**Background**
Small welding shops teach a robot by leading its torch along the seam by hand, then walk back to a pendant for every command. We want a torch holder with a keypad, on the three-axis wrist of a six-axis collaborative arm, so that the operator teaches and starts from the torch.

**Goals**
- Carry 5 kg at the flange; turn each axis 180°/s and 175° either way.
- Hold a hand MIG torch with its nozzle at most 400 mm below the flange and within 30 mm of the flange axis.
- Ten commands at the torch, each key closing with a felt snap at 1 to 3 N.
- Holder and torch come off with one hand tool within a minute, and don't fall when released.
- 200 a year.

**Constraints**
- Flange to ISO 9409-1-50-4-M6, with an eight-pole M12 socket and a hand-guiding button beside it.
- Torch: air-cooled, 350 A. Its oval handle is 40 × 31 mm and straight for 69 mm. The nozzle tip lies 99 mm to the side of the handle's axis and 188 mm below the straight part. The hose is 27 mm thick. The handle reaches 70 °C.
- A 50 N push at the nozzle, square to the torch's plane, must not shift the holder. The hose's 15 N pull on the handle may move the nozzle 0.5 mm.
- The torch is insulated from the arm.
- Wrist barrels at most 95 mm across; joints to IP54; wrist, holder and torch head together under 8.5 kg.
- The cabinet gives 48 V, a serial bus and a safety-relay line. Opening the relay must stop every joint without software.
- Tooling for the whole under 15,000 euros; holder and keypad under 250 euros in parts.
- We are a small robot builder with machining, sheet metal, welding and plastics printing. Local suppliers offer moulding, forging, circuit boards, coating, castings, extrusion and grinding.

**Design reasoning**

**What the loads ask**

1. **The first wrist axis, J4, sets the joint size.** The flange face can stand 102 mm to one side of J4 and 98 mm out, so its lever is √(102² + 98²) = 141 mm. The payload alone makes 5 × 9.81 × 0.141 = 6.9 N m. Wrist links, holder and torch bring this to about 12 N m, an estimate.

2. **The push at the nozzle sets the holder.** The nozzle ends 339 mm below the flange and the release parts at 10 mm, so 50 N makes 50 × 0.329 = 16.5 N m of tilt there.

**Three joints from one drive**

3. **Strain wave gear, size 14, 100:1.** A planetary gear with 5 arcmin of play would let the nozzle, 437 mm from J5, wander 0.6 mm, too much for a weld seam. A size 17 strain wave unit is about 80 mm across; with a 5 mm seal and 3 mm wall all round, the barrel becomes 96 mm. Size 14 is 70 mm across and gives an 86 mm barrel. Its crossed rollers also carry the next link.

4. **Motor and brake.** Full speed is 30 rpm, so the motor turns at 3,000 rpm. A 58 mm frameless motor of 0.45 N m gives 0.45 × 100 × 0.65 = 29 N m. The gear therefore sets the lasting limit, 14 N m; the peak is held to 28. The spring-applied brake holds 0.32 × 100 = 32 N m before gear losses.

5. **One cartridge for all three axes.** Carrier, shaft, motor, shield and brake leave the housing through its 72 mm rim once cap, board, output encoder ring and four M4 screws are out. The carriers, shields and hubs are turned 6061. The shafts are 42CrMo4 with ground seats, because bearings and a lip seal run on them.

6. **Cables through the middle.** Power and signal plugs have diagonals of 8.6 and 8.0 mm and pass a 9.4 mm tube. The tube turns with the output and carries the output encoder ring. The 27 mm welding hose would need a far larger gear, so it stays outside.

7. **Sand-cast A356 housings.** A milled tool housing would start as a block of about 2.3 kg. Die casting needs slides and two expensive dies, which the tooling limit rules out. Sand casting at 600 housings a year gives the cored branch for the cables; seats are then milled. The barrel wall is 4.5 mm, and the branch blends in with a 4.5 mm radius.

8. **The stop is wired.** The relay line alone feeds the brake coils and enables the gate drivers. When it opens, the bridges go off and the brakes fall in.

**Bringing the nozzle back under the flange**

9. **Offset link.** A torch straight under the flange would send its hose into the wrist and put the nozzle 99 mm off axis. A link sloping at 47° carries the handle 117 mm to the side, so the bent neck returns the tip to 18 mm from the axis.

10. **Printed ASA for link, plates, block and bands.** An aluminium link would need separate insulation. Injection moulds for these thick pieces would use up the tooling money at 200 a year. PETG softens too near the handle's 70 °C. The link is 60 × 40 mm in section, less a corner at the keypad, printed on its side with thick skins. In plates, link and block, steel spacers take the preload of the M6 mounting screws; the plastic stands 0.2 to 0.3 mm over them, so it is squeezed first.

11. **Three bands round the oval.** The handle's 40 × 31 mm oval resists twist by its shape. Each band screw gets 0.25 N m: 0.25 / (0.2 × 0.006) ≈ 208 N. A 0.5 mm gap at the ears lets the bands squeeze, then stops them on the block.

**Off with one screw, and caught**

12. **Hooked plates with two 30° wedges.** Removing four flange screws is slow, and nothing holds the torch after the last one. Here one M5 screw draws the tool plate up both wedges. At 1 N m it pulls 1 / (0.2 × 0.005) = 1,000 N. With a friction coefficient of 0.3, on the wedges and where the plates meet, they press together with 1,000 / (tan 46.7° + 0.3) = 735 N. Over a half-width of 25 mm that resists 18 N m.

13. **Two teeth and a catch hold it.** With the screw out, the plate slips 2.4 mm and hangs on teeth 20 mm either side of the screw. With the flange sideways or upward and the torch side lowest, it could slide off the teeth alone. So a printed PA12 finger, 1.4 mm thick, is screwed to the flange plate on the keypad's side. Its 6.8 mm nose stands in the 8.7 mm gap between the plates' slopes. Lifted, the plate stops after 8.7 − 6.8 = 1.9 mm, or 2.0 if barely lifted, short of the 2.4 at which it would pass the teeth. A thumb holds the finger out with about 2 N, by estimate; the plate, lifted and slid 7.5 mm, then comes free. It goes back on the same way.

**Keys on the operator's side**

14. **A separate keypad in the link.** It measures 44 × 78 × 15 mm, is rolled 40° about the link's slope and is held by magnets. Tray and bezel are powder-printed PA12, again without moulds. Ten keys press one silicone mat with carbon pills. The mat needs a simple two-plate mould, because its 0.45 mm webs must buckle alike, at about 2 N.

**Making**
- Turned: forearm tube and sleeve, caps, output ring, tool flange, centring ring and the drive's round pieces.
- Cast, milled and painted: three housings.
- Printed: holder, catch, keypad shells and key caps.
- Moulded: key mat.
- Bought: gears, motors, brakes, bearings, seals, encoder parts, socket, button, torch, magnets and fasteners. Circuit boards come from a board supplier.

**Assembly and service**
1. Pin and screw the sleeve to the J4 housing; fix the forearm tube over it from outside. Both joints take liquid sealant.
2. Press in the lip seal. Screw cable tube and gear to the next link, with liquid sealant round the gear's seat, and push both into the mouth.
3. Screw the gear to the bulkhead, then insert the motor cartridge from the back.
4. Fit encoder ring and board, plug and tie the cables with slack, and close the cap. Repeat for J5 and J6.
5. Plug in the tool board and fit the tool flange with liquid sealant.
6. Set the catch's two inserts in the flange plate, drop in the lock nut, bond the centring ring over it, and mount the plate.
7. Build link, tool plate and block; hook them on and tighten the lock screw. Screw on the catch.
8. Build the keypad face down and set it in its cradle. Lay in the torch and close the bands evenly.

For service, each cap opens onto its board, and the motor leaves whole behind it.

**Check against the brief**
- 5 kg: met with its centre at the flange face, about 12 of 14 N m by estimate; some 60 mm further out it would pass 14. The gear's figure for rated life is only 10 N m, so constant work at full stretch shortens its life; by how much has to be worked out for the real duty.
- 180°/s: not shown. It takes 3,000 motor rpm; the motor's torque there on 48 V must be checked on its curve.
- 175° either way: to be tested. The joints have no hard stops and rely on the controller, and the outside hose must pass J5's barrel when J6 rolls. Its slack, and stops against overrun, are still to be worked out.
- Nozzle: met, 339 mm below the flange at its centre and about 345 at its rim; 18 mm off axis, 23 at the rim.
- Ten keys: met. Snap force, about 2 N: to be tested. The small keys, 8.6 × 7.2 mm, are awkward in thick gloves, and fine dust can enter round them. Larger keys in their place and a dust cover aren't drawn; the buyer must say which gloves are worn.
- Release within a minute: to be tested. The hose's boot stands before the screw, so it takes an angled key, and the catch takes a little of the minute. Hanging when released: met with the flange facing down. If it faces sideways or upward with the torch side lowest, the catch stops the plate at 2.0 mm, before the 2.4 at which it would pass its teeth; to be tested in every pose, and again after many releases.
- Flange, socket and button: met, with four M6 on a 50 mm circle, a 31.5 mm recess, and the eight-pole M12 and button 90° apart.
- 50 N push: missed. 18 against 16.5 N m is a thin margin that depends on tightening and on the plastic not creeping. With the torch held level, the holder's own weight nearly uses it up; to be tested. At a friction coefficient of 0.44 only 1,000 / (tan 53.7° + 0.44) × 0.025 = 13.9 N m would be left. The lock screw must pull harder, through disc springs that follow the creep; how much the ASA bears under washer and nut has to be worked out. At 1,000 N the washer already presses on it with 1,000 / 55 = 18 N/mm².
- Hose pull: about 0.25 mm by estimate; to be tested.
- Torch size: met; the clamp's 40 × 31 mm oval is 68.5 mm high, on 69 straight. Grip at 70 °C: to be tested, since warm ASA loses preload; what the bands keep must be calculated first.
- Insulation: met; block and link are plastic, and no metal runs through them from torch to arm.
- Barrels: met, 86 mm.
- IP54: to be tested. Mouths and caps are sealed, but the joints at the forearm sleeve and the tool flange have no gaskets, and the O-rings in the gears' output seats lie inside the screw holes. All are closed with liquid sealant at assembly, which makes them slower to open.
- Mass: about 7 kg by estimate; to be weighed.
- Stop without software: met by the wiring, and by brakes of 32 N m against about 12.
- Supply: missed at the keypad, which takes 24 V and RS-485 where the cabinet gives 48 V and one serial bus, used as CAN by the joints. Its board needs a 48 V converter and a CAN interface.
- Tooling and parts cost: not costed. Sand casting, printing and one shared joint drive serve them. Patterns, mat mould and parts must be priced against 15,000 and 250 euros before release.
- 200 a year: not shown; the holders' printing hours must be added up.

The model that follows still lacks the disc springs and the keypad's converter and CAN interface. No holder may go out until they are built and tried and the catch is tried too, and no wrist until its joints are sealed.

design.py (build123d, millimetres) builds the pieces and their assembly, and ends with product, the parts list, where each made piece names the folder of its shop programs. Part 1 of 3:

FILE: design.py
"""With keypad, on the three-axis wrist of a 5 kg collaborative arm, with a hand MIG torch."""
from functools import cache
from math import cos, hypot, radians, sin, tan

from build123d import *


# ---- Pose
FLANGE_HEIGHT = 345
J6_TURN, J5_TURN, J4_TURN = -27, -89, -3

# ---- Wrist housings: z runs along the joint from the gear's seat, the branch points to +x
BARREL_D, BARREL_WALL = 86, 4.5
MOUTH_Z, WRIST_END, TOOL_END = 2, 97, 108.5
BRANCH_Z, BRANCH_SEAT, RECESS = 51.5, 50.5, 1.5
BRANCH_ROOT_D, BLEND_R = 84, 4.5
BRANCH_ROOM_D, BRANCH_WEB, DISH_D, DISH_WEB = 74, 9, 44, 5.5
BULKHEAD_Z, FLOOR_Z, PAD_Z, PAD_D, PILOT_D = 21.5, 32, 30, 71.6, 36
RIM_D, RIM_DEPTH, RIM_RAMP = 72, 9.5, 2.5
SEAL_D, SEAL_Z, SEAL_WIDTH = 80, 7.5, 5
MARK_WIDTH, MARK_LENGTH, MARK_DEPTH = 2, 4, 0.6
RIM_MARK_AT = (0, MARK_DEPTH - (BARREL_D + MARK_WIDTH) / 2)  # the notch on a branch's rim
CAP_THICK, CAP_SPIGOT, CAP_PCD, CAP_GROOVE_D, CAP_GROOVE, CAP_GROOVE_Z = 2.5, 5.5, 78.5, 68.6, 2.65, -2.6
LEAD, EDGE_BREAK = 0.5, 0.3

# ---- Joint drive, the same in J4, J5 and J6
GEAR_D, GEAR_PCD, GEAR_RING, GEAR_LENGTH, GEAR_RATIO = 70, 64, 16.5, 23.5, 100  # strain wave unit, size 14
SPLINE_D, SPLINE_PCD, FLEX_D, WAVE_HUB_D, WAVE_HUB_Z = 50, 44, 36, 23, 13
GEAR_TAP, GEAR_DRILL = 10.2, 11.5
CLOCK_PIN, CLOCK_HOLE, CLOCK_DEPTH, CLOCK_ANGLE, SPLINE_PIN_Z, STATOR_PIN_Z, STATOR_KEYWAY = 3, 3.02, 4.5, 11.25, 20.5, 41, 1.8
FLEX_SEAL, SPLINE_SEAL, FACE_CORD, FACE_GROOVE, FACE_GROOVE_DEPTH = 53, 37.5, 1, 1.3, 0.75  # O-rings in the gear's two faces
PILOT_SEAL, PILOT_CORD, PILOT_GROOVE_D, PILOT_GROOVE, PILOT_SEAL_Z = 33, 1.5, 33.6, 2, 26.5  # O-ring on the carrier's pilot
INPUT_SEAL_D, TUBE_SEAL_D, SMALL_SEAL_WIDTH = 25, 18, 3  # lip seals on the rotor shaft and on the cable tube
CARRIER_D, CARRIER_FOOT, CARRIER_BASE, CARRIER_TOP, CARRIER_HOLE = 71, 24, 33.5, 57, 4.3
STATOR_D, STATOR_BORE, STATOR_Z, STATOR_TOP = 58, 33, 37, 54.7
MAGNET_D, MAGNET_SEAT, MAGNET_Z, MAGNET_TOP = 32, 20, 39, 53
BEARING_BORE, BEARING_D, BEARING_WIDTH, BEARING_LIP = 17, 26, 5, 23.5  # 6803
BEARING_SEAT, BEARING_JOURNAL = BEARING_D + 0.02, BEARING_BORE + 0.006  # H7; k5
FRONT_BEARING_Z, REAR_BEARING_Z, WAVE_ROOM, WAVE_FREE = 28.5, 55, 1, 1.6  # the rear outer ring floats against a wave washer
SHIELD_TOP, SHIELD_NOSE_D, SHIELD_NOSE_TOP, MOTOR_PCD, SMALL_TAP, SMALL_DRILL = 61, 30, 62, 64.5, 7, 8.5
BRAKE_D, BRAKE_BORE, BRAKE_TOP, BRAKE_PCD = 46, 23, 72, 40
SHAFT_END_D, SHAFT_BORE, SHAFT_FLAT, SHAFT_SHOULDER_D, SHAFT_COLLAR_D, SHAFT_TOP = 16, 12.7, 7.3, 19.5, 23, 71
HUB_Z, HUB_STEM_D, HUB_COLLAR_D, HUB_COLLAR_Z, HUB_SEAT_D, HUB_TOP = 66.5, 22, 30, 73, 26, 76.5
MOTOR_RING_D, OUTPUT_RING_D, ENCODER_THICK = 34, 22, 2.5
TUBE_D, TUBE_WAY, TUBE_PILOT_D, TUBE_FLANGE_D, TUBE_FLANGE, TUBE_PCD, TUBE_SEAT_D, TUBE_TOP = 12, 9.4, 13, 25, 2.5, 19.5, 11, 80
TUBE_JOURNAL, STEADY_D, STEADY_WIDTH = TUBE_D - 0.01, 18, 4  # g6, in a ball bearing 6701
PILLAR_PCD, BOARD_Z, BOARD_D, BOARD_HOLE, BOARD_THICK = 53, 84, 65, 15, 1.6
MOTOR_PLUG_AT, BRAKE_PLUG_AT, READ_HEAD_AT, MOTOR_LEAD_ANGLE, MOTOR_LEAD_HOLE = (0, 26.5), (-23, 8), (-13, 0), 80, 4
LEAD_NOTCH_ANGLE, LEAD_NOTCH_WIDTH, LEAD_NOTCH_DEPTH = 136, 9, 5.5
BUS_PLUG, SIGNAL_PLUG, MOTOR_PLUG, BRAKE_PLUG = (9, 6.8, 5.2), (7, 6.8, 4.2), (8, 10, 5), (6, 5, 4.2)  # the first two pass the cable tube
BUS_IN_AT, SIGNAL_IN_AT, BUS_OUT_AT, SIGNAL_OUT_AT = (16.5, 3.8), (17.5, -3.8), (3.5, -19.8), (2.5, -27.2)
TIE_AT, TIE_SPAN, TIE_HOLE = (-20.2, -10.8), 8.6, 3
SLEEVE_D, SLEEVE_BORE, SLEEVE_WAY, SLEEVE_FLOOR, SLEEVE_TOP = 80, 71, 40, 8, 27
FOREARM_SCREW_ANGLE, FOREARM_SCREW_ZS, FOREARM_SINK_D = 75, (13, 22), 7
FOREARM_BORE, FOREARM_END = 79.4, 150  # the tube runs on to the elbow

# ---- Tool end: z from the flange face, ISO 9409-1-50-4-M6
BOSS_D, BOSS_HEIGHT, ISO_PCD, ISO_RECESS_D, ISO_RECESS, ISO_PIN, ISO_PIN_DEPTH = 63, 7, 50, 31.5, 5, 6, 7
ISO_TAP, ISO_DRILL = 11.5, 13.1
TOOL_D, TOOL_TOP, TOOL_BORE, TOOL_FLOOR, TOOL_PCD, TOOL_SCREW_SEAT = 76, 35, 58, 15, 69, 10
RING_Z, J6_Z, RING_ROOM_D, RING_SPIGOT = 39.5, 46.5, 52, 2
PORT_Z, PORT_FACE, SOCKET_D, BUTTON_D = 21.5, 36.5, 15.5, 15.5
SOCKET_THREAD, SOCKET_LENGTH, SOCKET_TAP, SOCKET_DRILL, BUTTON_THREAD, BUTTON_LENGTH = 15, 10, 12, 14, 12, 16  # both x 1
VENT_D, VENT_Z, VENT_ANGLE, VENT_DEPTH = 2.5, 3.5, 281, 4
IO_BOARD_D, IO_BOARD_Z, IO_BOARD_PCD, IO_NOTCH, IO_NOTCH_WIDTH, IO_TAP, IO_DRILL = 54, 20, 25, 16, 17, 6, 7.5
IO_BUS_AT, IO_SIGNAL_AT, SOCKET_PLUG_AT, BUTTON_PLUG_AT, SMALL_PLUG = (3, 13.5), (1, 21), (-11, 0), (0, -11), (7, 4.2)

# ---- Quick release, link and clamp: z from the flange face, the torch toward -x
HALF_WIDTH, ADAPTER_D, ADAPTER_Z, PLAY = 30, 88, -17.5, 0.3
PROW_X, PROW_HALF, PROW_SHOULDER = -45, 8, -34.5
HOOK_LEFT, HOOK_RIGHT, HOOK_HIGH, HOOK_LOW, HOOK_R = -21.5, 19.5, -5, -13.5, 4
HOOK_TOE, HOOK_SLANT, HOOK_GAP = -8, 5.5, 8.5
CHEEK_Y, CHEEK_PLAY, CHEEK_LEAD, SPLIT_Z, RELEASE, TAKE_UP = 25.2, 0.5, 2, -10, 7.5, 0.8
WEDGE_ANGLE, TOE_X, TOE_Z, TOE_RUN, LIP_X, LIP_Z, LIP_RUN = 30, -25, -3, 6, 28, -12.4, 5
TOOTH_Y, TOOTH_WIDTH, TOOTH_THICK, TOOTH_TOP, TOOTH_SLIP, TOOTH_ROOF = 20, 8, 1.8, -5.3, 2.4, -3.5
RIB_WIDTH, RIB_HEIGHT, RIB_LEFT, RIB_RIGHT = 12, 3, -22, 14
LOCK_Z, LOCK_SEAT, LOCK_NUT_X, LOCK_NUT_SIZE = -5, -41, -16.5, (16, 8, 4)
LOCK_NOTCH = 8.5  # blunts the feather edges where the lock screw's counterbore breaks out of the top
CATCH_XS, CATCH_Z, CATCH_HEIGHT, CATCH_THICK, CATCH_END, CATCH_KNEE, CATCH_LIP = (22.5, 28), -5, 8, 1.4, 30.5, -6, (-15, 4)
CATCH_NOSE, CATCH_DEPTH, CATCH_NOSE_ZS = 6.8, 2.5, (-12.8, -6)
FLANGE_SCREW_SEAT, CENTRING_D, CENTRING_BORE, CENTRING_DEPTH = -4.7, 20, 14, 7
SPACER_D, SPACER_HOLE, FLANGE_SPACER, LINK_SPACER, BLOCK_SPACER = 8, 8.2, 4.5, 10, 7  # steel sleeves round the screws, shorter than the thinnest print
SLOPE, LINK_DEPTH, LINK_LEFT, LINK_RIGHT, LINK_KNEE, LINK_LEDGE, LINK_EDGE = 47, 40, -25, 23, -31, -94, 1.5
LINK_SCREW_X, LINK_SCREW_Y, LINK_SCREW_SEAT, LINK_NUT_Z, SLOT_MOUTH = 15, 18.5, -13.5, -23.8, 0.8
BLOCK_FACE, BLOCK_BACK, BLOCK_BOTTOM = -114, -95, -151
BLOCK_SCREW_Y, BLOCK_SCREW_ZS, BLOCK_SCREW_SEAT, BLOCK_NUT_X = 13, (-134.5, -101.5), -98.2, -90.9
BAND_WIDTH, BAND_PITCH, BAND_CROWN, BAND_WALL, BAND_GAP, EAR_THICK, EAR_BLEND = 18.5, 25, 5, 4.3, 0.5, 6.5, 8
BAND_SCREW_Y, BAND_SCREW_SEAT, BAND_HEAD_ROOM, BAND_NUT_X = 23, -120.5, 10.6, -106
GRIP_X, GRIP_A, GRIP_B = -117, 20, 15.5
TENON, TENON_HEIGHT = 9, 2
BLOCK_HEIGHT = 2 * BAND_PITCH + BAND_WIDTH
BLOCK_MID = BLOCK_BOTTOM + BLOCK_HEIGHT / 2
BAND_ZS = [BLOCK_MID + k * BAND_PITCH for k in (1, 0, -1)]

# ---- Keypad: x across, y up the link, z out of the bezel's face
KEYPAD_AT, KEYPAD_ROLL = (-53, -23.5, -64.5), 40
PAD_WIDTH, PAD_LENGTH, PAD_DEPTH, PAD_R, PAD_WALL, BEZEL = 44, 78, 15, 4, 1.7, 2.4
CRADLE_WALL, CRADLE_DEPTH, NOTCH_LENGTH, NOTCH_DEPTH, SCOOP_FLARE = 3, 19, 25, 5, 25
BUTTRESS_WIDTH, BUTTRESS_REACH, BUTTRESS_R, BUTTRESS_FACE = 20, 7.5, 6, (-0.35, 1, -0.75)
PAD_SCREW_X, PAD_SCREW_Y, PAD_SCREW_SEAT, PAD_BOSS = 17.5, 35, -1.2, 3.6
SMALL_KEY, ROUND_KEY, KEY_PITCH, KEY_ROWS = (8.6, 7.2), 9.6, 13, (-1, -13)
LARGE_KEY, LARGE_KEY_END, LARGE_KEY_X, LARGE_KEY_ROWS, LARGE_KEY_FOOT = (15.6, 11.3), 5.8, 9.1, (14, -25.3), 5
KEY_TOP, KEY_FLANGE, KEY_TRAVEL, KEY_SEAT = 2.5, 0.9, 1.2, -3.2
MAT_Z, MAT_THICK, MAT_SQUEEZE, MAT_SIZE, MAT_Y = -6.8, 1, 0.2, (40, 53), -4.5
DOME_D, DOME_PAD_D, DOME_RISE, DOME_WEB, PILL_D, PILL_THICK = 7.8, 4.8, 1.5, 0.45, 3, 0.5
AIR_WIDTH, AIR_DEPTH = 1.5, 0.3  # channels in the mat's underside
TONGUE_X, TONGUE_END, PEGS, PEG_D, PEG_HOLE = (-10, 13.5), 37, [(-6.5, -7), (6.5, -7)], 1.8, 2.2
CORD_AT, CORD_D, CORD_HOLE = (-16, 27), 6, 7
LED_IN_KEY, LED_WELL, PAD_PLUG_AT, FERRULE_Z = (6, 3), 2.6, (-5.5, 28), -5.4
PAD_MAGNET_Y, PAD_MAGNET_D, PAD_MAGNET_THICK = 16, 10, 3
SMALL_KEYS = [(k * KEY_PITCH, KEY_ROWS[0]) for k in (-1, 0)] + [(k * KEY_PITCH, KEY_ROWS[1]) for k in (-1, 0, 1)]
IO_KEY = (KEY_PITCH, KEY_ROWS[0])
LARGE_KEYS = [(side * LARGE_KEY_X, y) for y in LARGE_KEY_ROWS for side in (-1, 1)]
KEYS = SMALL_KEYS + [IO_KEY] + LARGE_KEYS
LED_AT = (LARGE_KEYS[2][0] + LED_IN_KEY[0], LARGE_KEYS[2][1] + LED_IN_KEY[1])  # it lights the translucent mode key

# ---- Torch, in the holder's coordinates. Handle rows: z, back, belly, half width
COLLAR_X, COLLAR_D, COLLAR_Z, COLLAR_HEIGHT = -114.5, 45, -66.5, 13
GRIP_ROW = (GRIP_X - GRIP_A, GRIP_X + GRIP_A, GRIP_B)
HANDLE_REAR = [(-66.5, -137.1, -91.9, 22.5), (-70.5, -137.2, -92.3, 22), (-74.5, -137.1, -93.8, 19.8), (-78.5, -137, -95.8, 17.2), (-82.2, *GRIP_ROW)]
HANDLE_FRONT = [(-151.5, -137.3, -94, 16.2), (-158.5, -136, -89, 16), (-165.5, -135, -85.5, 15.8), (-172.5, -133.5, -84, 15.6), (-179.5, -131, -83.5, 15.4), (-186.5, -128.5, -82, 15.2),
                (-193.5, -126, -79.5, 15), (-200.5, -124.3, -79, 14.8), (-207.5, -123.5, -81, 14.4), (-214.5, -122.5, -84, 14), (-221.5, -121, -87, 13.5)]
HANDLE_ROOM = [(-60, -131, -98, 13), (-152, -134, -100, 12.5), (-170, -132, -88, 12.5), (-211, -120, -87, 11)]
HORN, HORN_WIDTH = [(-104, -152), (-93, -152), (-77.5, -158.5, 2.5), (-84, -165, 6), (-86.5, -178), (-104, -178)], 16
HANDLE_SCREWS = [(-128, -132), (-93.5, -157), (-114, -213)]
GRIP_PATCH = [(-132.3, -76.5, 1.8), (-133, -104), (-132.5, -130), (-130.5, -149), (-129, -162), (-126.5, -168.5), (-98.5, -186.5), (-105, -171), (-111.5, -149), (-117, -126), (-124, -101), (-128.3, -76.5, 1.8)]
GRIP_GROOVES = [((-127, -160), (-111, -177)), ((-122, -155), (-104, -179)), ((-117, -153), (-113, -160))]
NOSE_CREASE, NOSE_PROUD = ((-140, -163.5), (-70, -203.5)), 0.9
PANEL_AT, PANEL_END, PANEL_WIDTH, PANEL_DEPTH = (-106, -190), (-100.5, -194), 6, 0.4
WINDOW_Z, WINDOW_WIDTH, WINDOW_FLOOR, TRIGGER_CORD_AT = (-172, -209.5), 21, (-123, -114), (-128, 0)
NECK_AT, NECK_LEAN, NECK_D, NECK_STRAIGHT, NECK_R, NECK_BEND, NECK_TAIL = (-102.6, 0, -215.5), 6, 14.5, 29.5, 72, 44, 13
NOZZLE_COLLAR, NOZZLE_END, LINER_D, BODY_LENGTH = 12, 60, 4.6, 45
GAS_HOLES, GAS_HOLE_D, GAS_HOLE_Z = 4, 2, 24
KNURL_ZS, KNURL_WIDTH, KNURL_D, KNURL_TEETH, KNURL_DEPTH = (21, 35), 9, 21.8, 40, 0.3
BALL_Z, BALL_D, BOOT_HEADING, BOOT_LEAN, BOOT_START, BOOT_STRAIGHT, BOOT_R, BOOT_BEND = -56.5, 34, -42, 17.5, 10, 42, 190, 17.5
BOOT_D, BOOT_SLOT, BOOT_SLOT_STEP, BOOT_TWIST, BOOT_TIP, HOSE_D = 36.5, 3.2, 2.9, 15, 5, 27
BOOT_PIT, BOOT_PIT_ANGLE, BOOT_SEAM_ANGLE = 1, -120, -108

UP = (Align.CENTER, Align.CENTER, Align.MIN)
DOWN = (Align.CENTER, Align.CENTER, Align.MAX)
PITCH = {2.5: 0.45, 3: 0.5, 4: 0.7, 5: 0.8, 6: 1, SOCKET_THREAD: 1}
CLEAR, HEAD_ROOM = {2.5: 2.9, 3: 3.4, 5: 5.5, 6: 6.6}, 6
NUT_FLATS, NUT_THICK = 10, 5.2  # ISO 4032 M6


def on_circle(pcd, count, start=0):
    return [(pcd / 2 * cos(a), pcd / 2 * sin(a)) for a in (radians(start + 360 * k / count) for k in range(count))]


GEAR_HOLES, SPLINE_HOLES, TOOL_HOLES = on_circle(GEAR_PCD, 8, 22.5), on_circle(SPLINE_PCD, 8, 22.5), on_circle(TOOL_PCD, 8, 22.5)
RING_TURN = 22.5
RING_GEAR_HOLES = on_circle(GEAR_PCD, 8, 22.5 + RING_TURN)
MOTOR_HOLES, CAP_HOLES, ISO_HOLES = on_circle(MOTOR_PCD, 4, 45), on_circle(CAP_PCD, 4, 45), on_circle(ISO_PCD, 4, 45)
BRAKE_HOLES, PILLAR_HOLES = on_circle(BRAKE_PCD, 3), on_circle(PILLAR_PCD, 3, 60)
IO_BOARD_HOLES, (MOTOR_LEAD_AT,) = on_circle(IO_BOARD_PCD, 3), on_circle(STATOR_D - 6, 1, MOTOR_LEAD_ANGLE)
TUBE_HOLES, RING_TUBE_HOLES, SHIELD_HOLES = on_circle(TUBE_PCD, 3), on_circle(TUBE_PCD, 3, RING_TURN), on_circle(MOTOR_PCD, 2, 90)
GEAR_PIN, RING_GEAR_PIN = on_circle(GEAR_PCD, 1, CLOCK_ANGLE), on_circle(GEAR_PCD, 1, CLOCK_ANGLE + RING_TURN)
SPLINE_PIN, SHIELD_PIN = on_circle(SPLINE_PCD, 1), on_circle(MOTOR_PCD, 1, 180)
TIE_HOLES = [(TIE_AT[0] + k * TIE_SPAN / 2, TIE_AT[1]) for k in (-1, 1)]
LINK_HOLES = [(i * LINK_SCREW_X, k * LINK_SCREW_Y) for i in (-1, 1) for k in (-1, 1)]
BLOCK_HOLES = [(k * BLOCK_SCREW_Y, z) for z in BLOCK_SCREW_ZS for k in (-1, 1)]
BAND_HOLES = [(k * BAND_SCREW_Y, z) for z in BAND_ZS for k in (-1, 1)]
PAD_HOLES = [(i * PAD_SCREW_X, k * PAD_SCREW_Y) for i in (-1, 1) for k in (-1, 1)]

BRANCH = Plane((BRANCH_SEAT, 0, BRANCH_Z), x_dir=(0, 0, 1), z_dir=(1, 0, 0))
PORTS = [Plane((-PORT_FACE, 0, PORT_Z), x_dir=(0, 0, 1), z_dir=(-1, 0, 0)), Plane((0, -PORT_FACE, PORT_Z), x_dir=(0, 0, 1), z_dir=(0, -1, 0))]
VENT = Rot(0, 0, VENT_ANGLE) * Location((BOSS_D / 2, 0, VENT_Z), (0, 90, 0))
STATOR_PIN = Location((CARRIER_D / 2, 0, STATOR_PIN_Z), (0, 90, 0))
FOREARM_SCREWS = [Rot(0, 0, FOREARM_SCREW_ANGLE + 120 * k) * Location((BARREL_D / 2, 0, z), (0, 90, 0)) for z in FOREARM_SCREW_ZS for k in range(3)]
UPHILL = Vector(cos(radians(SLOPE)), 0, sin(radians(SLOPE)))
LINK_NORMAL = Vector(-UPHILL.Z, 0, UPHILL.X)
PAD_NORMAL = LINK_NORMAL * sin(radians(KEYPAD_ROLL)) + Vector(0, -cos(radians(KEYPAD_ROLL)), 0)
KEYPAD = Plane(KEYPAD_AT, x_dir=UPHILL.cross(PAD_NORMAL), z_dir=PAD_NORMAL)
LINK_NUTS = [Plane((x, y, LINK_NUT_Z), x_dir=(0, y, 0), z_dir=(0, 0, -1)) for x, y in LINK_HOLES]
BLOCK_NUTS = [Plane((BLOCK_NUT_X, y, z), x_dir=(0, y, 0), z_dir=(1, 0, 0)) for y, z in BLOCK_HOLES]
BAND_NUTS = [Plane((BAND_NUT_X, y, z), x_dir=(0, y, 0), z_dir=(1, 0, 0)) for y, z in BAND_HOLES]
LOCK_NUT = Plane((LOCK_NUT_X, 0, LOCK_Z), x_dir=(0, 1, 0), z_dir=(1, 0, 0))
CATCH_SEATS = [Location((x, -HALF_WIDTH, CATCH_Z), (90, 0, 0)) for x in CATCH_XS]
LINK_TENONS = [Plane.XY.offset(ADAPTER_Z).location * Pos(0, k * LINK_SCREW_Y) for k in (-1, 1)]
BLOCK_TENONS = [Location((BLOCK_BACK, k * BAND_SCREW_Y, BLOCK_MID - k * BAND_PITCH / 2), (0, -90, 0)) for k in (-1, 1)]
NECK = Location(NECK_AT, (0, 180 - NECK_LEAN, 0))
NOZZLE = NECK * Pos(-NECK_R, 0, NECK_STRAIGHT) * Rot(0, -NECK_BEND, 0) * Pos(NECK_R, 0, NECK_TAIL)
BOOT = Pos(COLLAR_X, 0, BALL_Z) * Rot(0, 0, BOOT_HEADING) * Rot(0, BOOT_LEAN, 0)


def along_boot(angle):
    return Pos(BOOT_R, 0, BOOT_STRAIGHT) * Rot(0, angle, 0) * Pos(-BOOT_R, 0, 0)


def facing_torch(x, y, z):
    return Location((x, y, z), (0, -90, 0))


# ---------------------------------------------------------------- Shared features
def outline(points, plane=Plane.XZ):
    """A closed outline; a third number rounds that corner."""
    with BuildSketch(plane) as sketch:
        Polygon(*[p[:2] for p in points], align=None)
        for x, y, radius in (p for p in points if len(p) == 3):
            fillet(sketch.vertices().sort_by_distance((x, y, 0))[0], radius)
    return sketch.sketch


def turned(points):
    with BuildPart() as part:
        revolve(outline(points), Axis.Z)
    return part.part


def sleeve(outer, bore, z0, z1, edge=0.0):
    with BuildPart() as part:
        revolve(outline([(bore / 2, z0), (outer / 2, z0), (outer / 2, z1), (bore / 2, z1)]), Axis.Z)
        if edge:
            chamfer(part.edges().filter_by(GeomType.CIRCLE), edge)
    return part.part


def drilled(d, depth, point=140):
    """A blind hole down from z = 0, with the drill's point."""
    return turned([(0, 0), (d / 2, 0), (d / 2, -depth), (0, -depth - d / 2 / tan(radians(point / 2)))])


def tapped(d, thread, depth, point=140):
    core = (d - PITCH[d]) / 2
    return turned([(0, 0), (d / 2, 0), (d / 2, -thread), (core, -thread), (core, -depth), (0, -depth - core / tan(radians(point / 2)))])


def at(points, z, flip=False):
    return [Location((x, y, z), (180 * flip, 0, 0)) for x, y in points]


def cut(tool, places):
    with Locations(*places):
        add(tool, mode=Mode.SUBTRACT)


def rod(d, z0, z1):
    return turned([(0, z0), (d / 2, z0), (d / 2, z1), (0, z1)])


@cache
def flat_bore(z0, z1):
    """The bore of a hub that the rotor shaft drives by its flat."""
    with BuildPart() as part:
        add(rod(SHAFT_END_D + 0.02, z0, z1))
        split(bisect_by=Plane.YZ.offset(SHAFT_FLAT + 0.02), keep=Keep.BOTTOM)
        for z, way in ((z0, 1), (z1, -1)):
            add(turned([(0, z), (SHAFT_END_D / 2 + 0.3, z), (SHAFT_END_D / 2 - 1, z + 1.3 * way), (0, z + 1.3 * way)]))
    return part.part


def zero_mark():
    """A notch by which a joint is mastered: it meets the one across the seam with the joint at +90 degrees. It runs up z from the seam, and opens to -x."""
    with BuildPart() as part:
        with BuildSketch(Plane.YZ.offset(MARK_DEPTH - BARREL_D / 2)):
            SlotOverall(2 * MARK_LENGTH, MARK_WIDTH, rotation=90)
        extrude(amount=-2)
    return part.part


# ---------------------------------------------------------------- Wrist
def tee(z0, z1, reach):
    """A housing's outside: the barrel, and the branch blended into it."""
    face = BRANCH_SEAT + RECESS
    with BuildPart() as part:
        with Locations((0, 0, z0 - 5)):
            Cylinder(BARREL_D / 2, z1 - z0 + 10, align=UP, rotation=(0, 0, 180))
        with Locations(Plane((0, 0, BRANCH_Z), x_dir=(0, 0, -1), z_dir=(1, 0, 0))):
            Cone(BRANCH_ROOT_D / 2, (BRANCH_ROOT_D + (BARREL_D - BRANCH_ROOT_D) * reach / face) / 2, reach, align=UP)
        fillet(part.edges().filter_by(GeomType.BSPLINE), BLEND_R)
        split(bisect_by=Plane.XY.offset(z0), keep=Keep.TOP)
        split(bisect_by=Plane.XY.offset(z1), keep=Keep.BOTTOM)
    return part.part


def branch_room():
    """The cored hollow of the branch, where the cables turn up beside the motor."""
    with BuildPart() as part:
        with Locations(BRANCH):
            add(turned([(0, -BRANCH_SEAT + 5), (BRANCH_ROOM_D / 2, -BRANCH_SEAT + 5), (BRANCH_ROOM_D / 2, -BRANCH_WEB, 2), (DISH_D / 2 + 4, -BRANCH_WEB), (DISH_D / 2, -DISH_WEB), (0, -DISH_WEB)]))
        split(bisect_by=Plane.XY.offset(FLOOR_Z), keep=Keep.TOP)
        fillet(part.edges().group_by(Axis.Z)[0].filter_by(lambda e: e.center().X > BRANCH_SEAT / 6), 1.9)
    return part.part


GEAR_SEAT = [(GEAR_D / 2 + LEAD, RECESS), (GEAR_D / 2, RECESS - LEAD), (GEAR_D / 2, 0), (TUBE_PILOT_D / 2 + LEAD, 0), (TUBE_PILOT_D / 2, -LEAD), (TUBE_PILOT_D / 2, -DISH_WEB)]


def housing(end):
    bore, rim = BARREL_D / 2 - BARREL_WALL, end - RIM_DEPTH
    with BuildPart() as part:
        add(tee(MOUTH_Z, end, BRANCH_SEAT + RECESS))
        revolve(outline([(0, MOUTH_Z), (SEAL_D / 2 + LEAD, MOUTH_Z), (SEAL_D / 2, MOUTH_Z + LEAD), (SEAL_D / 2, SEAL_Z), (bore, SEAL_Z), (bore, BULKHEAD_Z, 2),
                         (SPLINE_D / 2 + LEAD, BULKHEAD_Z), (SPLINE_D / 2, BULKHEAD_Z + LEAD), (SPLINE_D / 2, GEAR_LENGTH), (PILOT_D / 2, GEAR_LENGTH),
                         (PILOT_D / 2, PAD_Z - 2 * LEAD), (PILOT_D / 2 + 2 * LEAD, PAD_Z), (PAD_D / 2, PAD_Z), (PAD_D / 2, FLOOR_Z),
                         (bore, FLOOR_Z, 2), (bore, rim - RIM_RAMP), (RIM_D / 2, rim), (RIM_D / 2, end - LEAD), (RIM_D / 2 + LEAD, end), (0, end)]), Axis.Z, mode=Mode.SUBTRACT)
        add(branch_room(), mode=Mode.SUBTRACT)
        cut(rod(CLEAR[3], GEAR_LENGTH, PAD_Z), at(SPLINE_HOLES, 0))
        cut(rod(CLOCK_HOLE, GEAR_LENGTH, PAD_Z), at(SPLINE_PIN, 0))
        cut(rod(4, BULKHEAD_Z, PAD_Z), at(MOTOR_HOLES, 0))
        cut(tapped(2.5, SMALL_TAP, SMALL_DRILL), at(CAP_HOLES, end))
        with BuildPart(mode=Mode.PRIVATE) as seat:
            revolve(outline([(0, RECESS), *GEAR_SEAT, (0, -DISH_WEB)]), Axis.Z)
            with Locations(*at(GEAR_HOLES, 0)):
                add(tapped(3, GEAR_TAP, GEAR_DRILL))
            with Locations(*at(TUBE_HOLES, 0)):
                add(rod(2.5, -DISH_WEB, 0))
            with Locations(*at(GEAR_PIN, 0)):
                add(drilled(CLOCK_HOLE, CLOCK_DEPTH))
        cut(seat.part, [BRANCH])
        cut(zero_mark(), [Pos(0, 0, MOUTH_Z)])
        cut(rod(MARK_WIDTH, RECESS - MARK_LENGTH, RECESS), [BRANCH.location * Pos(*RIM_MARK_AT)])
    return part.part


def make_wrist_housing():
    return housing(WRIST_END)


def make_tool_housing():
    return housing(TOOL_END)


CAP_SPIGOT_D = RIM_D - 0.1
CAP_OUTSIDE = [(CAP_SPIGOT_D / 2 - LEAD, -CAP_SPIGOT), (CAP_SPIGOT_D / 2, LEAD - CAP_SPIGOT), (CAP_SPIGOT_D / 2, 0), (BARREL_D / 2 - 0.3, 0), (BARREL_D / 2, 0.3)]
CAP_BORE = [(RIM_D / 2 - 4, -CAP_SPIGOT), (RIM_D / 2 - 4, 0)]
CAP_EDGE_R, COUNTERSINK_D = 1, 5.7


def make_end_cap():
    groove = (CAP_GROOVE_Z - CAP_GROOVE / 2, CAP_GROOVE_Z + CAP_GROOVE / 2)
    with BuildPart() as part:
        revolve(outline([*CAP_OUTSIDE, (BARREL_D / 2, CAP_THICK, CAP_EDGE_R), (0, CAP_THICK), (0, 0), *CAP_BORE[::-1]]), Axis.Z)
        add(sleeve(RIM_D, CAP_GROOVE_D, *groove), mode=Mode.SUBTRACT)
        with Locations(*at(CAP_HOLES, CAP_THICK)):
            CounterSinkHole(CLEAR[2.5] / 2, COUNTERSINK_D / 2, CAP_THICK, 90)
    return part.part


CARRIER_OUTSIDE = [(PILOT_D / 2 - LEAD, CARRIER_FOOT), (PILOT_D / 2 - 0.015, CARRIER_FOOT + LEAD), (PILOT_D / 2 - 0.015, PAD_Z), (CARRIER_D / 2 - LEAD, PAD_Z), (CARRIER_D / 2, PAD_Z + LEAD)]
CARRIER_BORE = [(STATOR_D / 2 + 0.3, CARRIER_TOP), (STATOR_D / 2, CARRIER_TOP - 0.3), (STATOR_D / 2, STATOR_Z), (STATOR_D / 2 - 2, STATOR_Z), (STATOR_D / 2 - 2, CARRIER_BASE),
                (BEARING_D / 2 + 0.3, CARRIER_BASE), (BEARING_SEAT / 2, CARRIER_BASE - 0.3), (BEARING_SEAT / 2, FRONT_BEARING_Z), (BEARING_LIP / 2, FRONT_BEARING_Z)]
INPUT_SEAL_TOP = CARRIER_FOOT + SMALL_SEAL_WIDTH
CARRIER_SEAL_SEAT = [(INPUT_SEAL_D / 2 + LEAD, CARRIER_FOOT), (INPUT_SEAL_D / 2, CARRIER_FOOT + LEAD), (INPUT_SEAL_D / 2, INPUT_SEAL_TOP), (BEARING_LIP / 2, INPUT_SEAL_TOP)]


def make_motor_carrier():
    """The motor's case, sealed against the gear's grease. Its base goes over the heads of the spline's screws and on to its pin;
    four screws through its wall hold it, so the motor lifts out whole."""
    with BuildPart() as part:
        revolve(outline([*CARRIER_OUTSIDE, (CARRIER_D / 2, CARRIER_TOP), *CARRIER_BORE, *CARRIER_SEAL_SEAT[::-1]]), Axis.Z)
        add(sleeve(PILOT_D, PILOT_GROOVE_D, PILOT_SEAL_Z - PILOT_GROOVE / 2, PILOT_SEAL_Z + PILOT_GROOVE / 2), mode=Mode.SUBTRACT)
        cut(rod(HEAD_ROOM, PAD_Z, CARRIER_BASE), at(SPLINE_HOLES, 0))
        cut(rod(CLOCK_HOLE, PAD_Z, CARRIER_BASE), at(SPLINE_PIN, 0))
        cut(rod(CARRIER_HOLE, PAD_Z, CARRIER_TOP), at(MOTOR_HOLES, 0))
        cut(tapped(2.5, SMALL_TAP, SMALL_DRILL), at(SHIELD_HOLES, CARRIER_TOP))
        cut(drilled(CLOCK_HOLE, CLOCK_DEPTH), at(SHIELD_PIN, CARRIER_TOP))
        cut(rod(CLOCK_HOLE, (STATOR_D - CARRIER_D) / 2 - 1, 0), [STATOR_PIN])
    return part.part


SHIELD_OUTSIDE = [(STATOR_D / 2 - LEAD, REAR_BEARING_Z), (STATOR_D / 2 - 0.015, REAR_BEARING_Z + LEAD), (STATOR_D / 2 - 0.015, CARRIER_TOP), (CARRIER_D / 2, CARRIER_TOP)]
SHIELD_NOSE = [(SHIELD_NOSE_D / 2 - 0.3, SHIELD_NOSE_TOP), (SHIELD_NOSE_D / 2, SHIELD_NOSE_TOP - 0.3), (SHIELD_NOSE_D / 2, SHIELD_TOP), (CARRIER_D / 2, SHIELD_TOP)]
WAVE_Z = REAR_BEARING_Z + BEARING_WIDTH
SHIELD_BORE = [(BEARING_D / 2 + 0.3, REAR_BEARING_Z), (BEARING_SEAT / 2, REAR_BEARING_Z + 0.3), (BEARING_SEAT / 2, WAVE_Z + WAVE_ROOM),
               (BEARING_LIP / 2 - 1, WAVE_Z + WAVE_ROOM), (BEARING_LIP / 2 - 1, SHIELD_NOSE_TOP)]


def make_end_shield():
    """Its nose centres the brake."""
    with BuildPart() as part:
        revolve(outline([*SHIELD_OUTSIDE, *SHIELD_NOSE[::-1], *SHIELD_BORE[::-1]]), Axis.Z)
        for d, holes in ((CARRIER_HOLE, MOTOR_HOLES), (CLEAR[2.5], SHIELD_HOLES), (CLOCK_HOLE, SHIELD_PIN), (2.5, BRAKE_HOLES), (3, PILLAR_HOLES), (MOTOR_LEAD_HOLE, [MOTOR_LEAD_AT])):
            cut(rod(d, REAR_BEARING_Z, SHIELD_TOP), at(holes, 0))
    return part.part


def shaft_steps(end, way, steps):
    """One end of the rotor shaft from its tip inward: each step is a diameter and the z where it stops."""
    points, z = [], end
    for d, stop in steps:
        points += [(d / 2 - 0.3, z), (d / 2, z + 0.3 * way), (d / 2, stop)] if d != SHAFT_SHOULDER_D else [(d / 2, z), (d / 2, stop)]
        z = stop
    return points


SHAFT_COLLAR_Z, SHAFT_FLATS = MAGNET_Z - 3, ((GEAR_RING, GEAR_LENGTH), (SHIELD_TOP - 0.5, SHAFT_TOP))
SHAFT_FRONT = shaft_steps(GEAR_RING, 1, [(SHAFT_END_D, GEAR_LENGTH), (BEARING_JOURNAL, FRONT_BEARING_Z + BEARING_WIDTH), (SHAFT_SHOULDER_D, SHAFT_COLLAR_Z)]) + [(SHAFT_COLLAR_D / 2, SHAFT_COLLAR_Z)]
SHAFT_REAR = shaft_steps(SHAFT_TOP, -1, [(SHAFT_END_D, SHAFT_FLATS[1][0]), (BEARING_JOURNAL, REAR_BEARING_Z), (SHAFT_SHOULDER_D, MAGNET_TOP)]) + [(MAGNET_SEAT / 2, MAGNET_TOP), (MAGNET_SEAT / 2, MAGNET_Z), (SHAFT_COLLAR_D / 2, MAGNET_Z)]


def make_rotor_shaft():
    with BuildPart() as part:
        revolve(outline([(SHAFT_BORE / 2, GEAR_RING), *SHAFT_FRONT, *SHAFT_REAR[::-1], (SHAFT_BORE / 2, SHAFT_TOP)]), Axis.Z)
        for z0, z1 in SHAFT_FLATS:
            with Locations((SHAFT_FLAT + 2, 0, z0)):
                Box(4, SHAFT_END_D, z1 - z0, align=UP, mode=Mode.SUBTRACT)
    return part.part


STEADY_Z, MOTOR_RING_Z, OUTPUT_RING_Z = HUB_TOP - STEADY_WIDTH, HUB_TOP - ENCODER_THICK, TUBE_TOP - ENCODER_THICK
HUB_OUTSIDE = [(HUB_SEAT_D / 2 - 0.3, HUB_TOP), (HUB_SEAT_D / 2, HUB_TOP - 0.3), (HUB_SEAT_D / 2, MOTOR_RING_Z), (HUB_COLLAR_D / 2, MOTOR_RING_Z), (HUB_COLLAR_D / 2, HUB_COLLAR_Z)]
HUB_BORE = [(STEADY_D / 2 + 0.3, HUB_TOP), (STEADY_D / 2 + 0.01, HUB_TOP - 0.3), (STEADY_D / 2 + 0.01, STEADY_Z), (SHAFT_END_D / 2 + 0.01, STEADY_Z), (SHAFT_END_D / 2 + 0.01, HUB_Z)]


def make_encoder_hub():
    """On the shaft's end, behind the brake's hub: it carries the motor's encoder ring, and the ball bearing in which the cable tube runs."""
    with BuildPart() as part:
        revolve(outline([*HUB_OUTSIDE, (HUB_STEM_D / 2, HUB_COLLAR_Z), (HUB_STEM_D / 2, HUB_Z), *HUB_BORE[::-1]]), Axis.Z)
    return part.part


TUBE_STEM = [(TUBE_SEAT_D / 2 - 0.3, TUBE_TOP), (TUBE_SEAT_D / 2, TUBE_TOP - 0.3), (TUBE_SEAT_D / 2, OUTPUT_RING_Z), (TUBE_JOURNAL / 2 - 0.2, OUTPUT_RING_Z), (TUBE_JOURNAL / 2, OUTPUT_RING_Z - LEAD),
             (TUBE_JOURNAL / 2, TUBE_FLANGE), (TUBE_FLANGE_D / 2, TUBE_FLANGE)]
TUBE_PILOT = [(TUBE_PILOT_D / 2 - LEAD, -DISH_WEB), (TUBE_PILOT_D / 2 - 0.01, LEAD - DISH_WEB), (TUBE_PILOT_D / 2 - 0.01, 0), (TUBE_FLANGE_D / 2, 0)]


def make_cable_tube():
    """Piloted in the next link and screwed to its face, it brings the output's angle to the encoder ring on its shoulder."""
    with BuildPart() as part:
        revolve(outline([(TUBE_WAY / 2, TUBE_TOP), *TUBE_STEM, *TUBE_PILOT[::-1], (TUBE_WAY / 2, -DISH_WEB)]), Axis.Z)
        cut(rod(CLEAR[2.5], 0, TUBE_FLANGE), at(TUBE_HOLES, 0))
    return part.part


def drive_board_plan():
    """The motor's and the brake's leads come up through the notch, to their plugs on top."""
    with BuildSketch() as plan:
        Circle(BOARD_D / 2)
        with PolarLocations(BOARD_D / 2, 1, LEAD_NOTCH_ANGLE):
            RectangleRounded(2 * LEAD_NOTCH_DEPTH, LEAD_NOTCH_WIDTH, 1.5, mode=Mode.SUBTRACT)
    return plan.sketch


def make_drive_board():
    with BuildPart() as part:
        extrude(drive_board_plan(), BOARD_THICK)
        for d, holes in ((BOARD_HOLE, [(0, 0)]), (3.2, PILLAR_HOLES), (TIE_HOLE, TIE_HOLES)):
            cut(rod(d, 0, BOARD_THICK), at(holes, 0))
    return part.part


SLEEVE_R = SLEEVE_D / 2 - 0.02
SLEEVE_OUTSIDE = [(GEAR_D / 2 - LEAD, 0), (GEAR_D / 2 - 0.02, LEAD), (GEAR_D / 2 - 0.02, MOUTH_Z), (SLEEVE_R, MOUTH_Z)]
SLEEVE_TIP = [(SLEEVE_R - LEAD, SLEEVE_TOP), (SLEEVE_R, SLEEVE_TOP - LEAD)]
SLEEVE_INSIDE = [(SLEEVE_BORE / 2, SLEEVE_TOP), (SLEEVE_BORE / 2, SLEEVE_FLOOR), (SLEEVE_WAY / 2, SLEEVE_FLOOR), (SLEEVE_WAY / 2, 0)]


def make_forearm_sleeve():
    with BuildPart() as part:
        revolve(outline([*SLEEVE_OUTSIDE, *SLEEVE_TIP[::-1], *SLEEVE_INSIDE]), Axis.Z)
        cut(rod(CLEAR[3], 0, SLEEVE_FLOOR), at(GEAR_HOLES, 0))
        cut(rod(CLOCK_HOLE, 0, SLEEVE_FLOOR), at(GEAR_PIN, 0))
        cut(rod(3, (SLEEVE_BORE - BARREL_D) / 2 - 1, 0), FOREARM_SCREWS)
    return part.part


FOREARM_SEAT = [(SLEEVE_D / 2 + LEAD, MOUTH_Z), (SLEEVE_D / 2, MOUTH_Z + LEAD), (SLEEVE_D / 2, SLEEVE_TOP), (FOREARM_BORE / 2, SLEEVE_TOP)]
FOREARM_OUTSIDE = [(BARREL_D / 2 - EDGE_BREAK, MOUTH_Z), (BARREL_D / 2, MOUTH_Z + EDGE_BREAK)]


def make_forearm_tube():
    """Six countersunk screws hold and clock it on the sleeve, so the wrist comes off from outside"""
    with BuildPart() as part:
        revolve(outline([*FOREARM_SEAT, (FOREARM_BORE / 2, FOREARM_END), (BARREL_D / 2, FOREARM_END), *FOREARM_OUTSIDE[::-1]]), Axis.Z)
        chamfer(part.edges().filter_by(GeomType.CIRCLE).group_by(Axis.Z)[-1], EDGE_BREAK)
        with Locations(*FOREARM_SCREWS):
            CounterSinkHole(CLEAR[3] / 2, FOREARM_SINK_D / 2, 5, 90)
    return part.part


RING_TOP, RING_FOOT = J6_Z + RECESS, TOOL_TOP - RING_SPIGOT
RING_OUTSIDE = [(TOOL_BORE / 2 - LEAD, RING_FOOT), (TOOL_BORE / 2 - 0.015, RING_FOOT + LEAD), (TOOL_BORE / 2 - 0.015, TOOL_TOP), (TOOL_D / 2 - 0.3, TOOL_TOP), (TOOL_D / 2, TOOL_TOP + 0.3),
                (TOOL_D / 2, RING_Z), (BARREL_D / 2 - 1, RING_Z), (BARREL_D / 2, RING_Z + 1)]
RING_RIM = [(BARREL_D / 2 - EDGE_BREAK, RING_TOP), (BARREL_D / 2, RING_TOP - EDGE_BREAK)]
RING_SEAT = [(r, J6_Z + z) for r, z in GEAR_SEAT]
RING_ROOM = [(RING_ROOM_D / 2, RING_FOOT), (RING_ROOM_D / 2, J6_Z - DISH_WEB)]


def make_output_ring():
    with BuildPart() as part:
        revolve(outline([*RING_OUTSIDE, *RING_RIM[::-1], *RING_SEAT, *RING_ROOM[::-1]]), Axis.Z)
        cut(rod(3, TOOL_TOP, J6_Z), at(RING_GEAR_HOLES, 0))
        cut(rod(2.5, -DISH_WEB, 0), at(RING_TUBE_HOLES, J6_Z))
        cut(drilled(CLOCK_HOLE, CLOCK_DEPTH), at(RING_GEAR_PIN, J6_Z))
        cut(tapped(2.5, SMALL_TAP, SMALL_DRILL), at(TOOL_HOLES, TOOL_TOP, flip=True))
        cut(drilled(CLOCK_HOLE, CLOCK_DEPTH + 1), at(RING_CLOCK, TOOL_TOP, flip=True))
        cut(zero_mark(), [Location((0, 0, RING_TOP), (0, 0, 90))])
    return part.part


RING_CLOCK = on_circle(TOOL_PCD - 2, 1, CLOCK_ANGLE)
TOOL_OUTSIDE = [(BOSS_D / 2 - LEAD, 0), (BOSS_D / 2, LEAD), (BOSS_D / 2, BOSS_HEIGHT), (TOOL_D / 2 - LEAD, BOSS_HEIGHT), (TOOL_D / 2, BOSS_HEIGHT + LEAD)]
TOOL_RECESS = [(ISO_RECESS_D / 2 + LEAD, 0), (ISO_RECESS_D / 2, LEAD), (ISO_RECESS_D / 2, ISO_RECESS)]
TOOL_ROOM = [(TOOL_BORE / 2 + 0.3, TOOL_TOP), (TOOL_BORE / 2, TOOL_TOP - 0.3), (TOOL_BORE / 2, TOOL_FLOOR)]


def make_tool_flange():
    with BuildPart() as part:
        revolve(outline([*TOOL_OUTSIDE, (TOOL_D / 2, TOOL_TOP), *TOOL_ROOM, (0, TOOL_FLOOR), (0, ISO_RECESS), *TOOL_RECESS[::-1]]), Axis.Z)
        cut(tapped(6, ISO_TAP, ISO_DRILL), at(ISO_HOLES, 0, flip=True))
        cut(drilled(ISO_PIN, ISO_PIN_DEPTH), at([(ISO_PCD / 2, 0)], 0, flip=True))
        cut(rod(CLEAR[2.5], BOSS_HEIGHT, TOOL_TOP), at(TOOL_HOLES, 0))
        cut(rod(5, BOSS_HEIGHT, TOOL_SCREW_SEAT), at(TOOL_HOLES, 0))
        cut(drilled(CLOCK_HOLE, CLOCK_DEPTH), at(RING_CLOCK, TOOL_TOP))
        for port, d in zip(PORTS, (SOCKET_D, BUTTON_D)):
            cut(rod(d + 0.5, 0, 3), [port])
        cut(tapped(SOCKET_THREAD, SOCKET_TAP, SOCKET_DRILL), PORTS[:1])
        cut(rod(BUTTON_THREAD, -10, 0), PORTS[1:])
        cut(drilled(VENT_D, VENT_DEPTH, 118), [VENT])
        cut(tapped(3, IO_TAP, IO_DRILL), at(IO_BOARD_HOLES, TOOL_FLOOR))
    return part.part


def io_board_plan():
    """Notched round the backs of the socket and the button."""
    with BuildSketch() as plan:
        Circle(IO_BOARD_D / 2)
        with PolarLocations(IO_NOTCH + 10, 2, 180, 180):
            RectangleRounded(20, IO_NOTCH_WIDTH, 1.5, mode=Mode.SUBTRACT)
    return plan.sketch


def make_tool_board():
    with BuildPart() as part:
        extrude(io_board_plan(), BOARD_THICK)
        cut(rod(3.2, 0, BOARD_THICK), at(IO_BOARD_HOLES, 0))
    return part.part


# ---------------------------------------------------------------- Holder
def nut_slot(y):
    """A nut's seat from z = 0 up, y off the holder's middle, and the slot toward +x by which it is pushed in from the side."""
    flats, thick, reach = NUT_FLATS + PLAY, NUT_THICK + PLAY, HALF_WIDTH - y
    with BuildPart() as part:
        with BuildSketch():
            RegularPolygon(flats / 2, 6, major_radius=False)
            Rectangle(reach, flats, align=(Align.MIN, Align.CENTER))
        extrude(amount=thick)
        with BuildSketch(Plane((reach, 0, thick / 2), x_dir=(0, 1, 0), z_dir=(-1, 0, 0))):
            Rectangle(flats + 2 * SLOT_MOUTH, thick + 2 * SLOT_MOUTH)
        extrude(amount=SLOT_MOUTH, taper=45)
    return part.part


def tenon(play=0.0):
    with BuildPart() as part:
        with BuildSketch():
            Rectangle(TENON + 2 * play, TENON + 2 * play)
        extrude(amount=TENON_HEIGHT + play, taper=45)
    return part.part

def adapter_half(top, bottom, core, cheek):
    """One plate of the quick release: the disc with its flats and its faceted prow, less the other plate's room in the middle and in both cheeks."""
    with BuildPart() as part:
        with BuildSketch(Plane.XY.offset(bottom)) as plan:
            Circle(ADAPTER_D / 2)
            Polygon((ADAPTER_D, -HALF_WIDTH), (ADAPTER_D, HALF_WIDTH), (0, HALF_WIDTH), (0, -HALF_WIDTH), align=None, mode=Mode.INTERSECT)
            Polygon((0, -HALF_WIDTH), (0, HALF_WIDTH), (PROW_SHOULDER, HALF_WIDTH), (PROW_X, PROW_HALF), (PROW_X, -PROW_HALF), (PROW_SHOULDER, -HALF_WIDTH), align=None)
            chamfer(plan.vertices().filter_by(lambda v: abs(v.Y) > HALF_WIDTH - 1 and abs(v.X) > 1), 1.5)
            fillet(plan.vertices().group_by(Axis.X)[0], 10)
        extrude(amount=top - bottom)
        extrude(outline(core), CHEEK_Y + CHEEK_PLAY / 2, both=True, mode=Mode.SUBTRACT)
        for side in (-1, 1):
            extrude(outline(cheek, Plane.XZ.offset(side * (CHEEK_Y - CHEEK_PLAY / 2))), 10, dir=(0, -side, 0), mode=Mode.SUBTRACT)
            for x, z in ((HOOK_LEFT - TAKE_UP / 2, -6.5), (HOOK_RIGHT - TAKE_UP / 2, -13)):
                with Locations(Location((x, side * (HALF_WIDTH + 2.3), z), (0, 0, 45))):
                    Box(5, 5, 9, mode=Mode.SUBTRACT)
    return part.part


def parting(back):
    """Where the plates part between their cheeks: over the toe's wedge, along the split, and down the lip's wedge. The upright faces stand back toward -x"""
    rise = tan(radians(WEDGE_ANGLE))
    toe, lip = ([(x - step, z - step * rise) for step in (back, back + run)] for x, z, run in ((TOE_X, TOE_Z, TOE_RUN), (LIP_X, LIP_Z, LIP_RUN)))
    return [(toe[0][0], 1), *toe, (toe[1][0], SPLIT_Z), (lip[0][0], SPLIT_Z), *lip, (lip[1][0], ADAPTER_Z - 1)]


def vee_rib(height, x0, x1):
    """Its 45 degree flanks centre the tool plate sideways"""
    half = RIB_WIDTH / 2
    with BuildPart() as part:
        extrude(outline([(-half, SPLIT_Z), (height - half, SPLIT_Z - height), (half - height, SPLIT_Z - height), (half, SPLIT_Z)], Plane.YZ.offset(x0)), x1 - x0, dir=(1, 0, 0))
    return part.part


TOOTH_X = TOE_X - TOE_RUN
TEETH = [(TOOTH_X - TOOTH_THICK / 2, k * TOOTH_Y, SPLIT_Z) for k in (-1, 1)]


def make_flange_plate():
    far, low = -ADAPTER_D, ADAPTER_Z - 1
    cheek = [(HOOK_LEFT, 1), (HOOK_LEFT, HOOK_LOW, HOOK_R), (HOOK_TOE, HOOK_LOW, 1.5), (HOOK_TOE + HOOK_SLANT, HOOK_HIGH, 1.5), (HOOK_RIGHT, HOOK_HIGH, HOOK_R), (HOOK_RIGHT, low), (far, low), (far, 1)]
    width, height, thick = (size + PLAY for size in LOCK_NUT_SIZE)
    with BuildPart() as part:
        add(adapter_half(0, ADAPTER_Z + 0.5, [*parting(0), (far, low), (far, 1)], cheek))
        add(vee_rib(RIB_HEIGHT, RIB_LEFT, RIB_RIGHT))
        with Locations(*TEETH):  # with its screw out, the holder slips down the wedges and hangs on these teeth; it is lifted over them to come off
            Box(TOOTH_THICK, TOOTH_WIDTH, TOOTH_TOP - SPLIT_Z, align=UP)
        add(rod(CENTRING_D, -CENTRING_DEPTH - LEAD, 0), mode=Mode.SUBTRACT)
        cut(turned([(0, 0), (SPACER_HOLE / 2, 0), (SPACER_HOLE / 2, FLANGE_SCREW_SEAT), (6.3, FLANGE_SCREW_SEAT), (6.3, ADAPTER_Z), (0, ADAPTER_Z)]), at(ISO_HOLES, 0))
        cut(rod(ISO_PIN + 0.1, -ISO_PIN, 0), [Pos(ISO_PCD / 2, 0)])
        cut(turned([(0, 0), (1.75, 0), (1.75, -4), (1.45, -4), (1.45, -5.5), (0, -5.5)]), CATCH_SEATS)
        cut(rod(CLEAR[5], 0, -LOCK_NUT_X), [LOCK_NUT])
        with Locations((LOCK_NUT_X, 0, 0)):  # up to its nut the lock screw lies in an open channel, with no thin roof that could split between the layers
            Box(LOCK_NUT_X - TOOTH_X, CLEAR[5] + 1, -SPLIT_Z, align=(Align.MAX, Align.CENTER, Align.MAX), mode=Mode.SUBTRACT)
        with BuildSketch(LOCK_NUT):  # the lock nut drops in from above, and the centring ring shuts it in
            with Locations((0, height / 2)):
                Rectangle(width, 2 * height)
        extrude(amount=thick, mode=Mode.SUBTRACT)
    return part.part


def make_catch():
    """A sprung finger on the flange plate's side. Its nose stands between the slopes of the cheeks, so that the holder can't be slid off until a thumb lifts it."""
    (tip, flare), (low, high) = CATCH_LIP, CATCH_NOSE_ZS
    finger = [(CATCH_END, -HALF_WIDTH), (CATCH_KNEE, -HALF_WIDTH), (tip, -HALF_WIDTH - flare)]
    lean = HOOK_SLANT / (HOOK_HIGH - HOOK_LOW)
    nose = [(HOOK_TOE + (z - HOOK_LOW) * lean + x, z) for x, z in ((PLAY, low), (PLAY + CATCH_NOSE, low), (PLAY + CATCH_NOSE, high), (PLAY, high))]
    with BuildPart() as part:
        extrude(outline([*finger, *[(x, y - CATCH_THICK) for x, y in finger[::-1]]], Plane.XY.offset(CATCH_Z - CATCH_HEIGHT / 2)), CATCH_HEIGHT, dir=(0, 0, 1))
        extrude(outline(nose, Plane.XZ.offset(HALF_WIDTH - CATCH_DEPTH)), CATCH_DEPTH + CATCH_THICK, dir=(0, -1, 0))
        cut(rod(CLEAR[2.5], 0, CATCH_THICK), CATCH_SEATS)
    return part.part


def make_tool_plate():
    """Drawn along +x, it climbs two wedges until the plates meet; its upright faces stand back by the take-up."""
    far, low, top = ADAPTER_D, ADAPTER_Z - 1, -0.5
    toe, inner = HOOK_TOE + HOOK_GAP, CHEEK_Y + CHEEK_PLAY / 2
    cheek = [(HOOK_LEFT - TAKE_UP, 1), (HOOK_LEFT - TAKE_UP, HOOK_LOW - PLAY, HOOK_R), (toe, HOOK_LOW - PLAY, 1.5), (toe + HOOK_SLANT, HOOK_HIGH - PLAY, 1.5),
             (HOOK_RIGHT - TAKE_UP, HOOK_HIGH - PLAY, HOOK_R), (HOOK_RIGHT - TAKE_UP, low), (far, low), (far, 1)]
    with BuildPart() as part:
        add(adapter_half(top, ADAPTER_Z, [*parting(TAKE_UP), (far, low), (far, 1)], cheek))
        add(vee_rib(RIB_HEIGHT + PLAY, RIB_LEFT - TAKE_UP, RIB_RIGHT + RELEASE + LEAD), mode=Mode.SUBTRACT)
        with Locations(*[(TOOTH_X + TOOTH_SLIP, y, z) for _, y, z in TEETH]):  # the teeth's pockets
            Box(TOOTH_SLIP + TOOTH_THICK + TAKE_UP, TOOTH_WIDTH + 2 * CHEEK_PLAY, TOOTH_ROOF - SPLIT_Z, align=(Align.MAX, Align.CENTER, Align.MIN), mode=Mode.SUBTRACT)
        for x0, x1, z in ((TOE_X - TAKE_UP, HOOK_LEFT, top), (toe, HOOK_RIGHT, HOOK_HIGH - PLAY)):  # the cheeks' lead-ins
            mouth = [(-inner, z - CHEEK_LEAD), (inner, z - CHEEK_LEAD), (inner + CHEEK_LEAD, z), (-inner - CHEEK_LEAD, z)]
            extrude(outline(mouth, Plane.YZ.offset(x0)), x1 - x0, dir=(1, 0, 0), mode=Mode.SUBTRACT)
        cut(turned([(0, SPLIT_Z), (5.6, SPLIT_Z), (5.6, LINK_SCREW_SEAT), (SPACER_HOLE / 2, LINK_SCREW_SEAT), (SPACER_HOLE / 2, ADAPTER_Z), (0, ADAPTER_Z)]), at(LINK_HOLES, 0))
        cut(turned([(0, 5), (5.6, 5), (5.6, 0), (CLEAR[5] / 2, 0), (CLEAR[5] / 2, -20), (0, -20)]), [facing_torch(LOCK_SEAT, 0, LOCK_Z)])
        with Locations((LOCK_SEAT, 0, LOCK_Z)):
            Box(LOCK_SEAT - PROW_X, LOCK_NOTCH, -LOCK_Z, align=(Align.MAX, Align.CENTER, Align.MIN), mode=Mode.SUBTRACT)
        cut(tenon(0.2), LINK_TENONS)
    return part.part


CENTRING_OUTSIDE = [(CENTRING_D / 2 - 0.1 - LEAD, -CENTRING_DEPTH), (CENTRING_D / 2 - 0.1, LEAD - CENTRING_DEPTH), (CENTRING_D / 2 - 0.1, 0), (ISO_RECESS_D / 2 - 0.015, 0)]
CENTRING_NOSE = [(ISO_RECESS_D / 2 - LEAD, ISO_RECESS - 1), (ISO_RECESS_D / 2 - 0.015, ISO_RECESS - 1 - LEAD)]


def make_centring_ring():
    with BuildPart() as part:
        revolve(outline([(CENTRING_BORE / 2, -CENTRING_DEPTH), *CENTRING_OUTSIDE, *CENTRING_NOSE[::-1], (CENTRING_BORE / 2, ISO_RECESS - 1)]), Axis.Z)
    return part.part
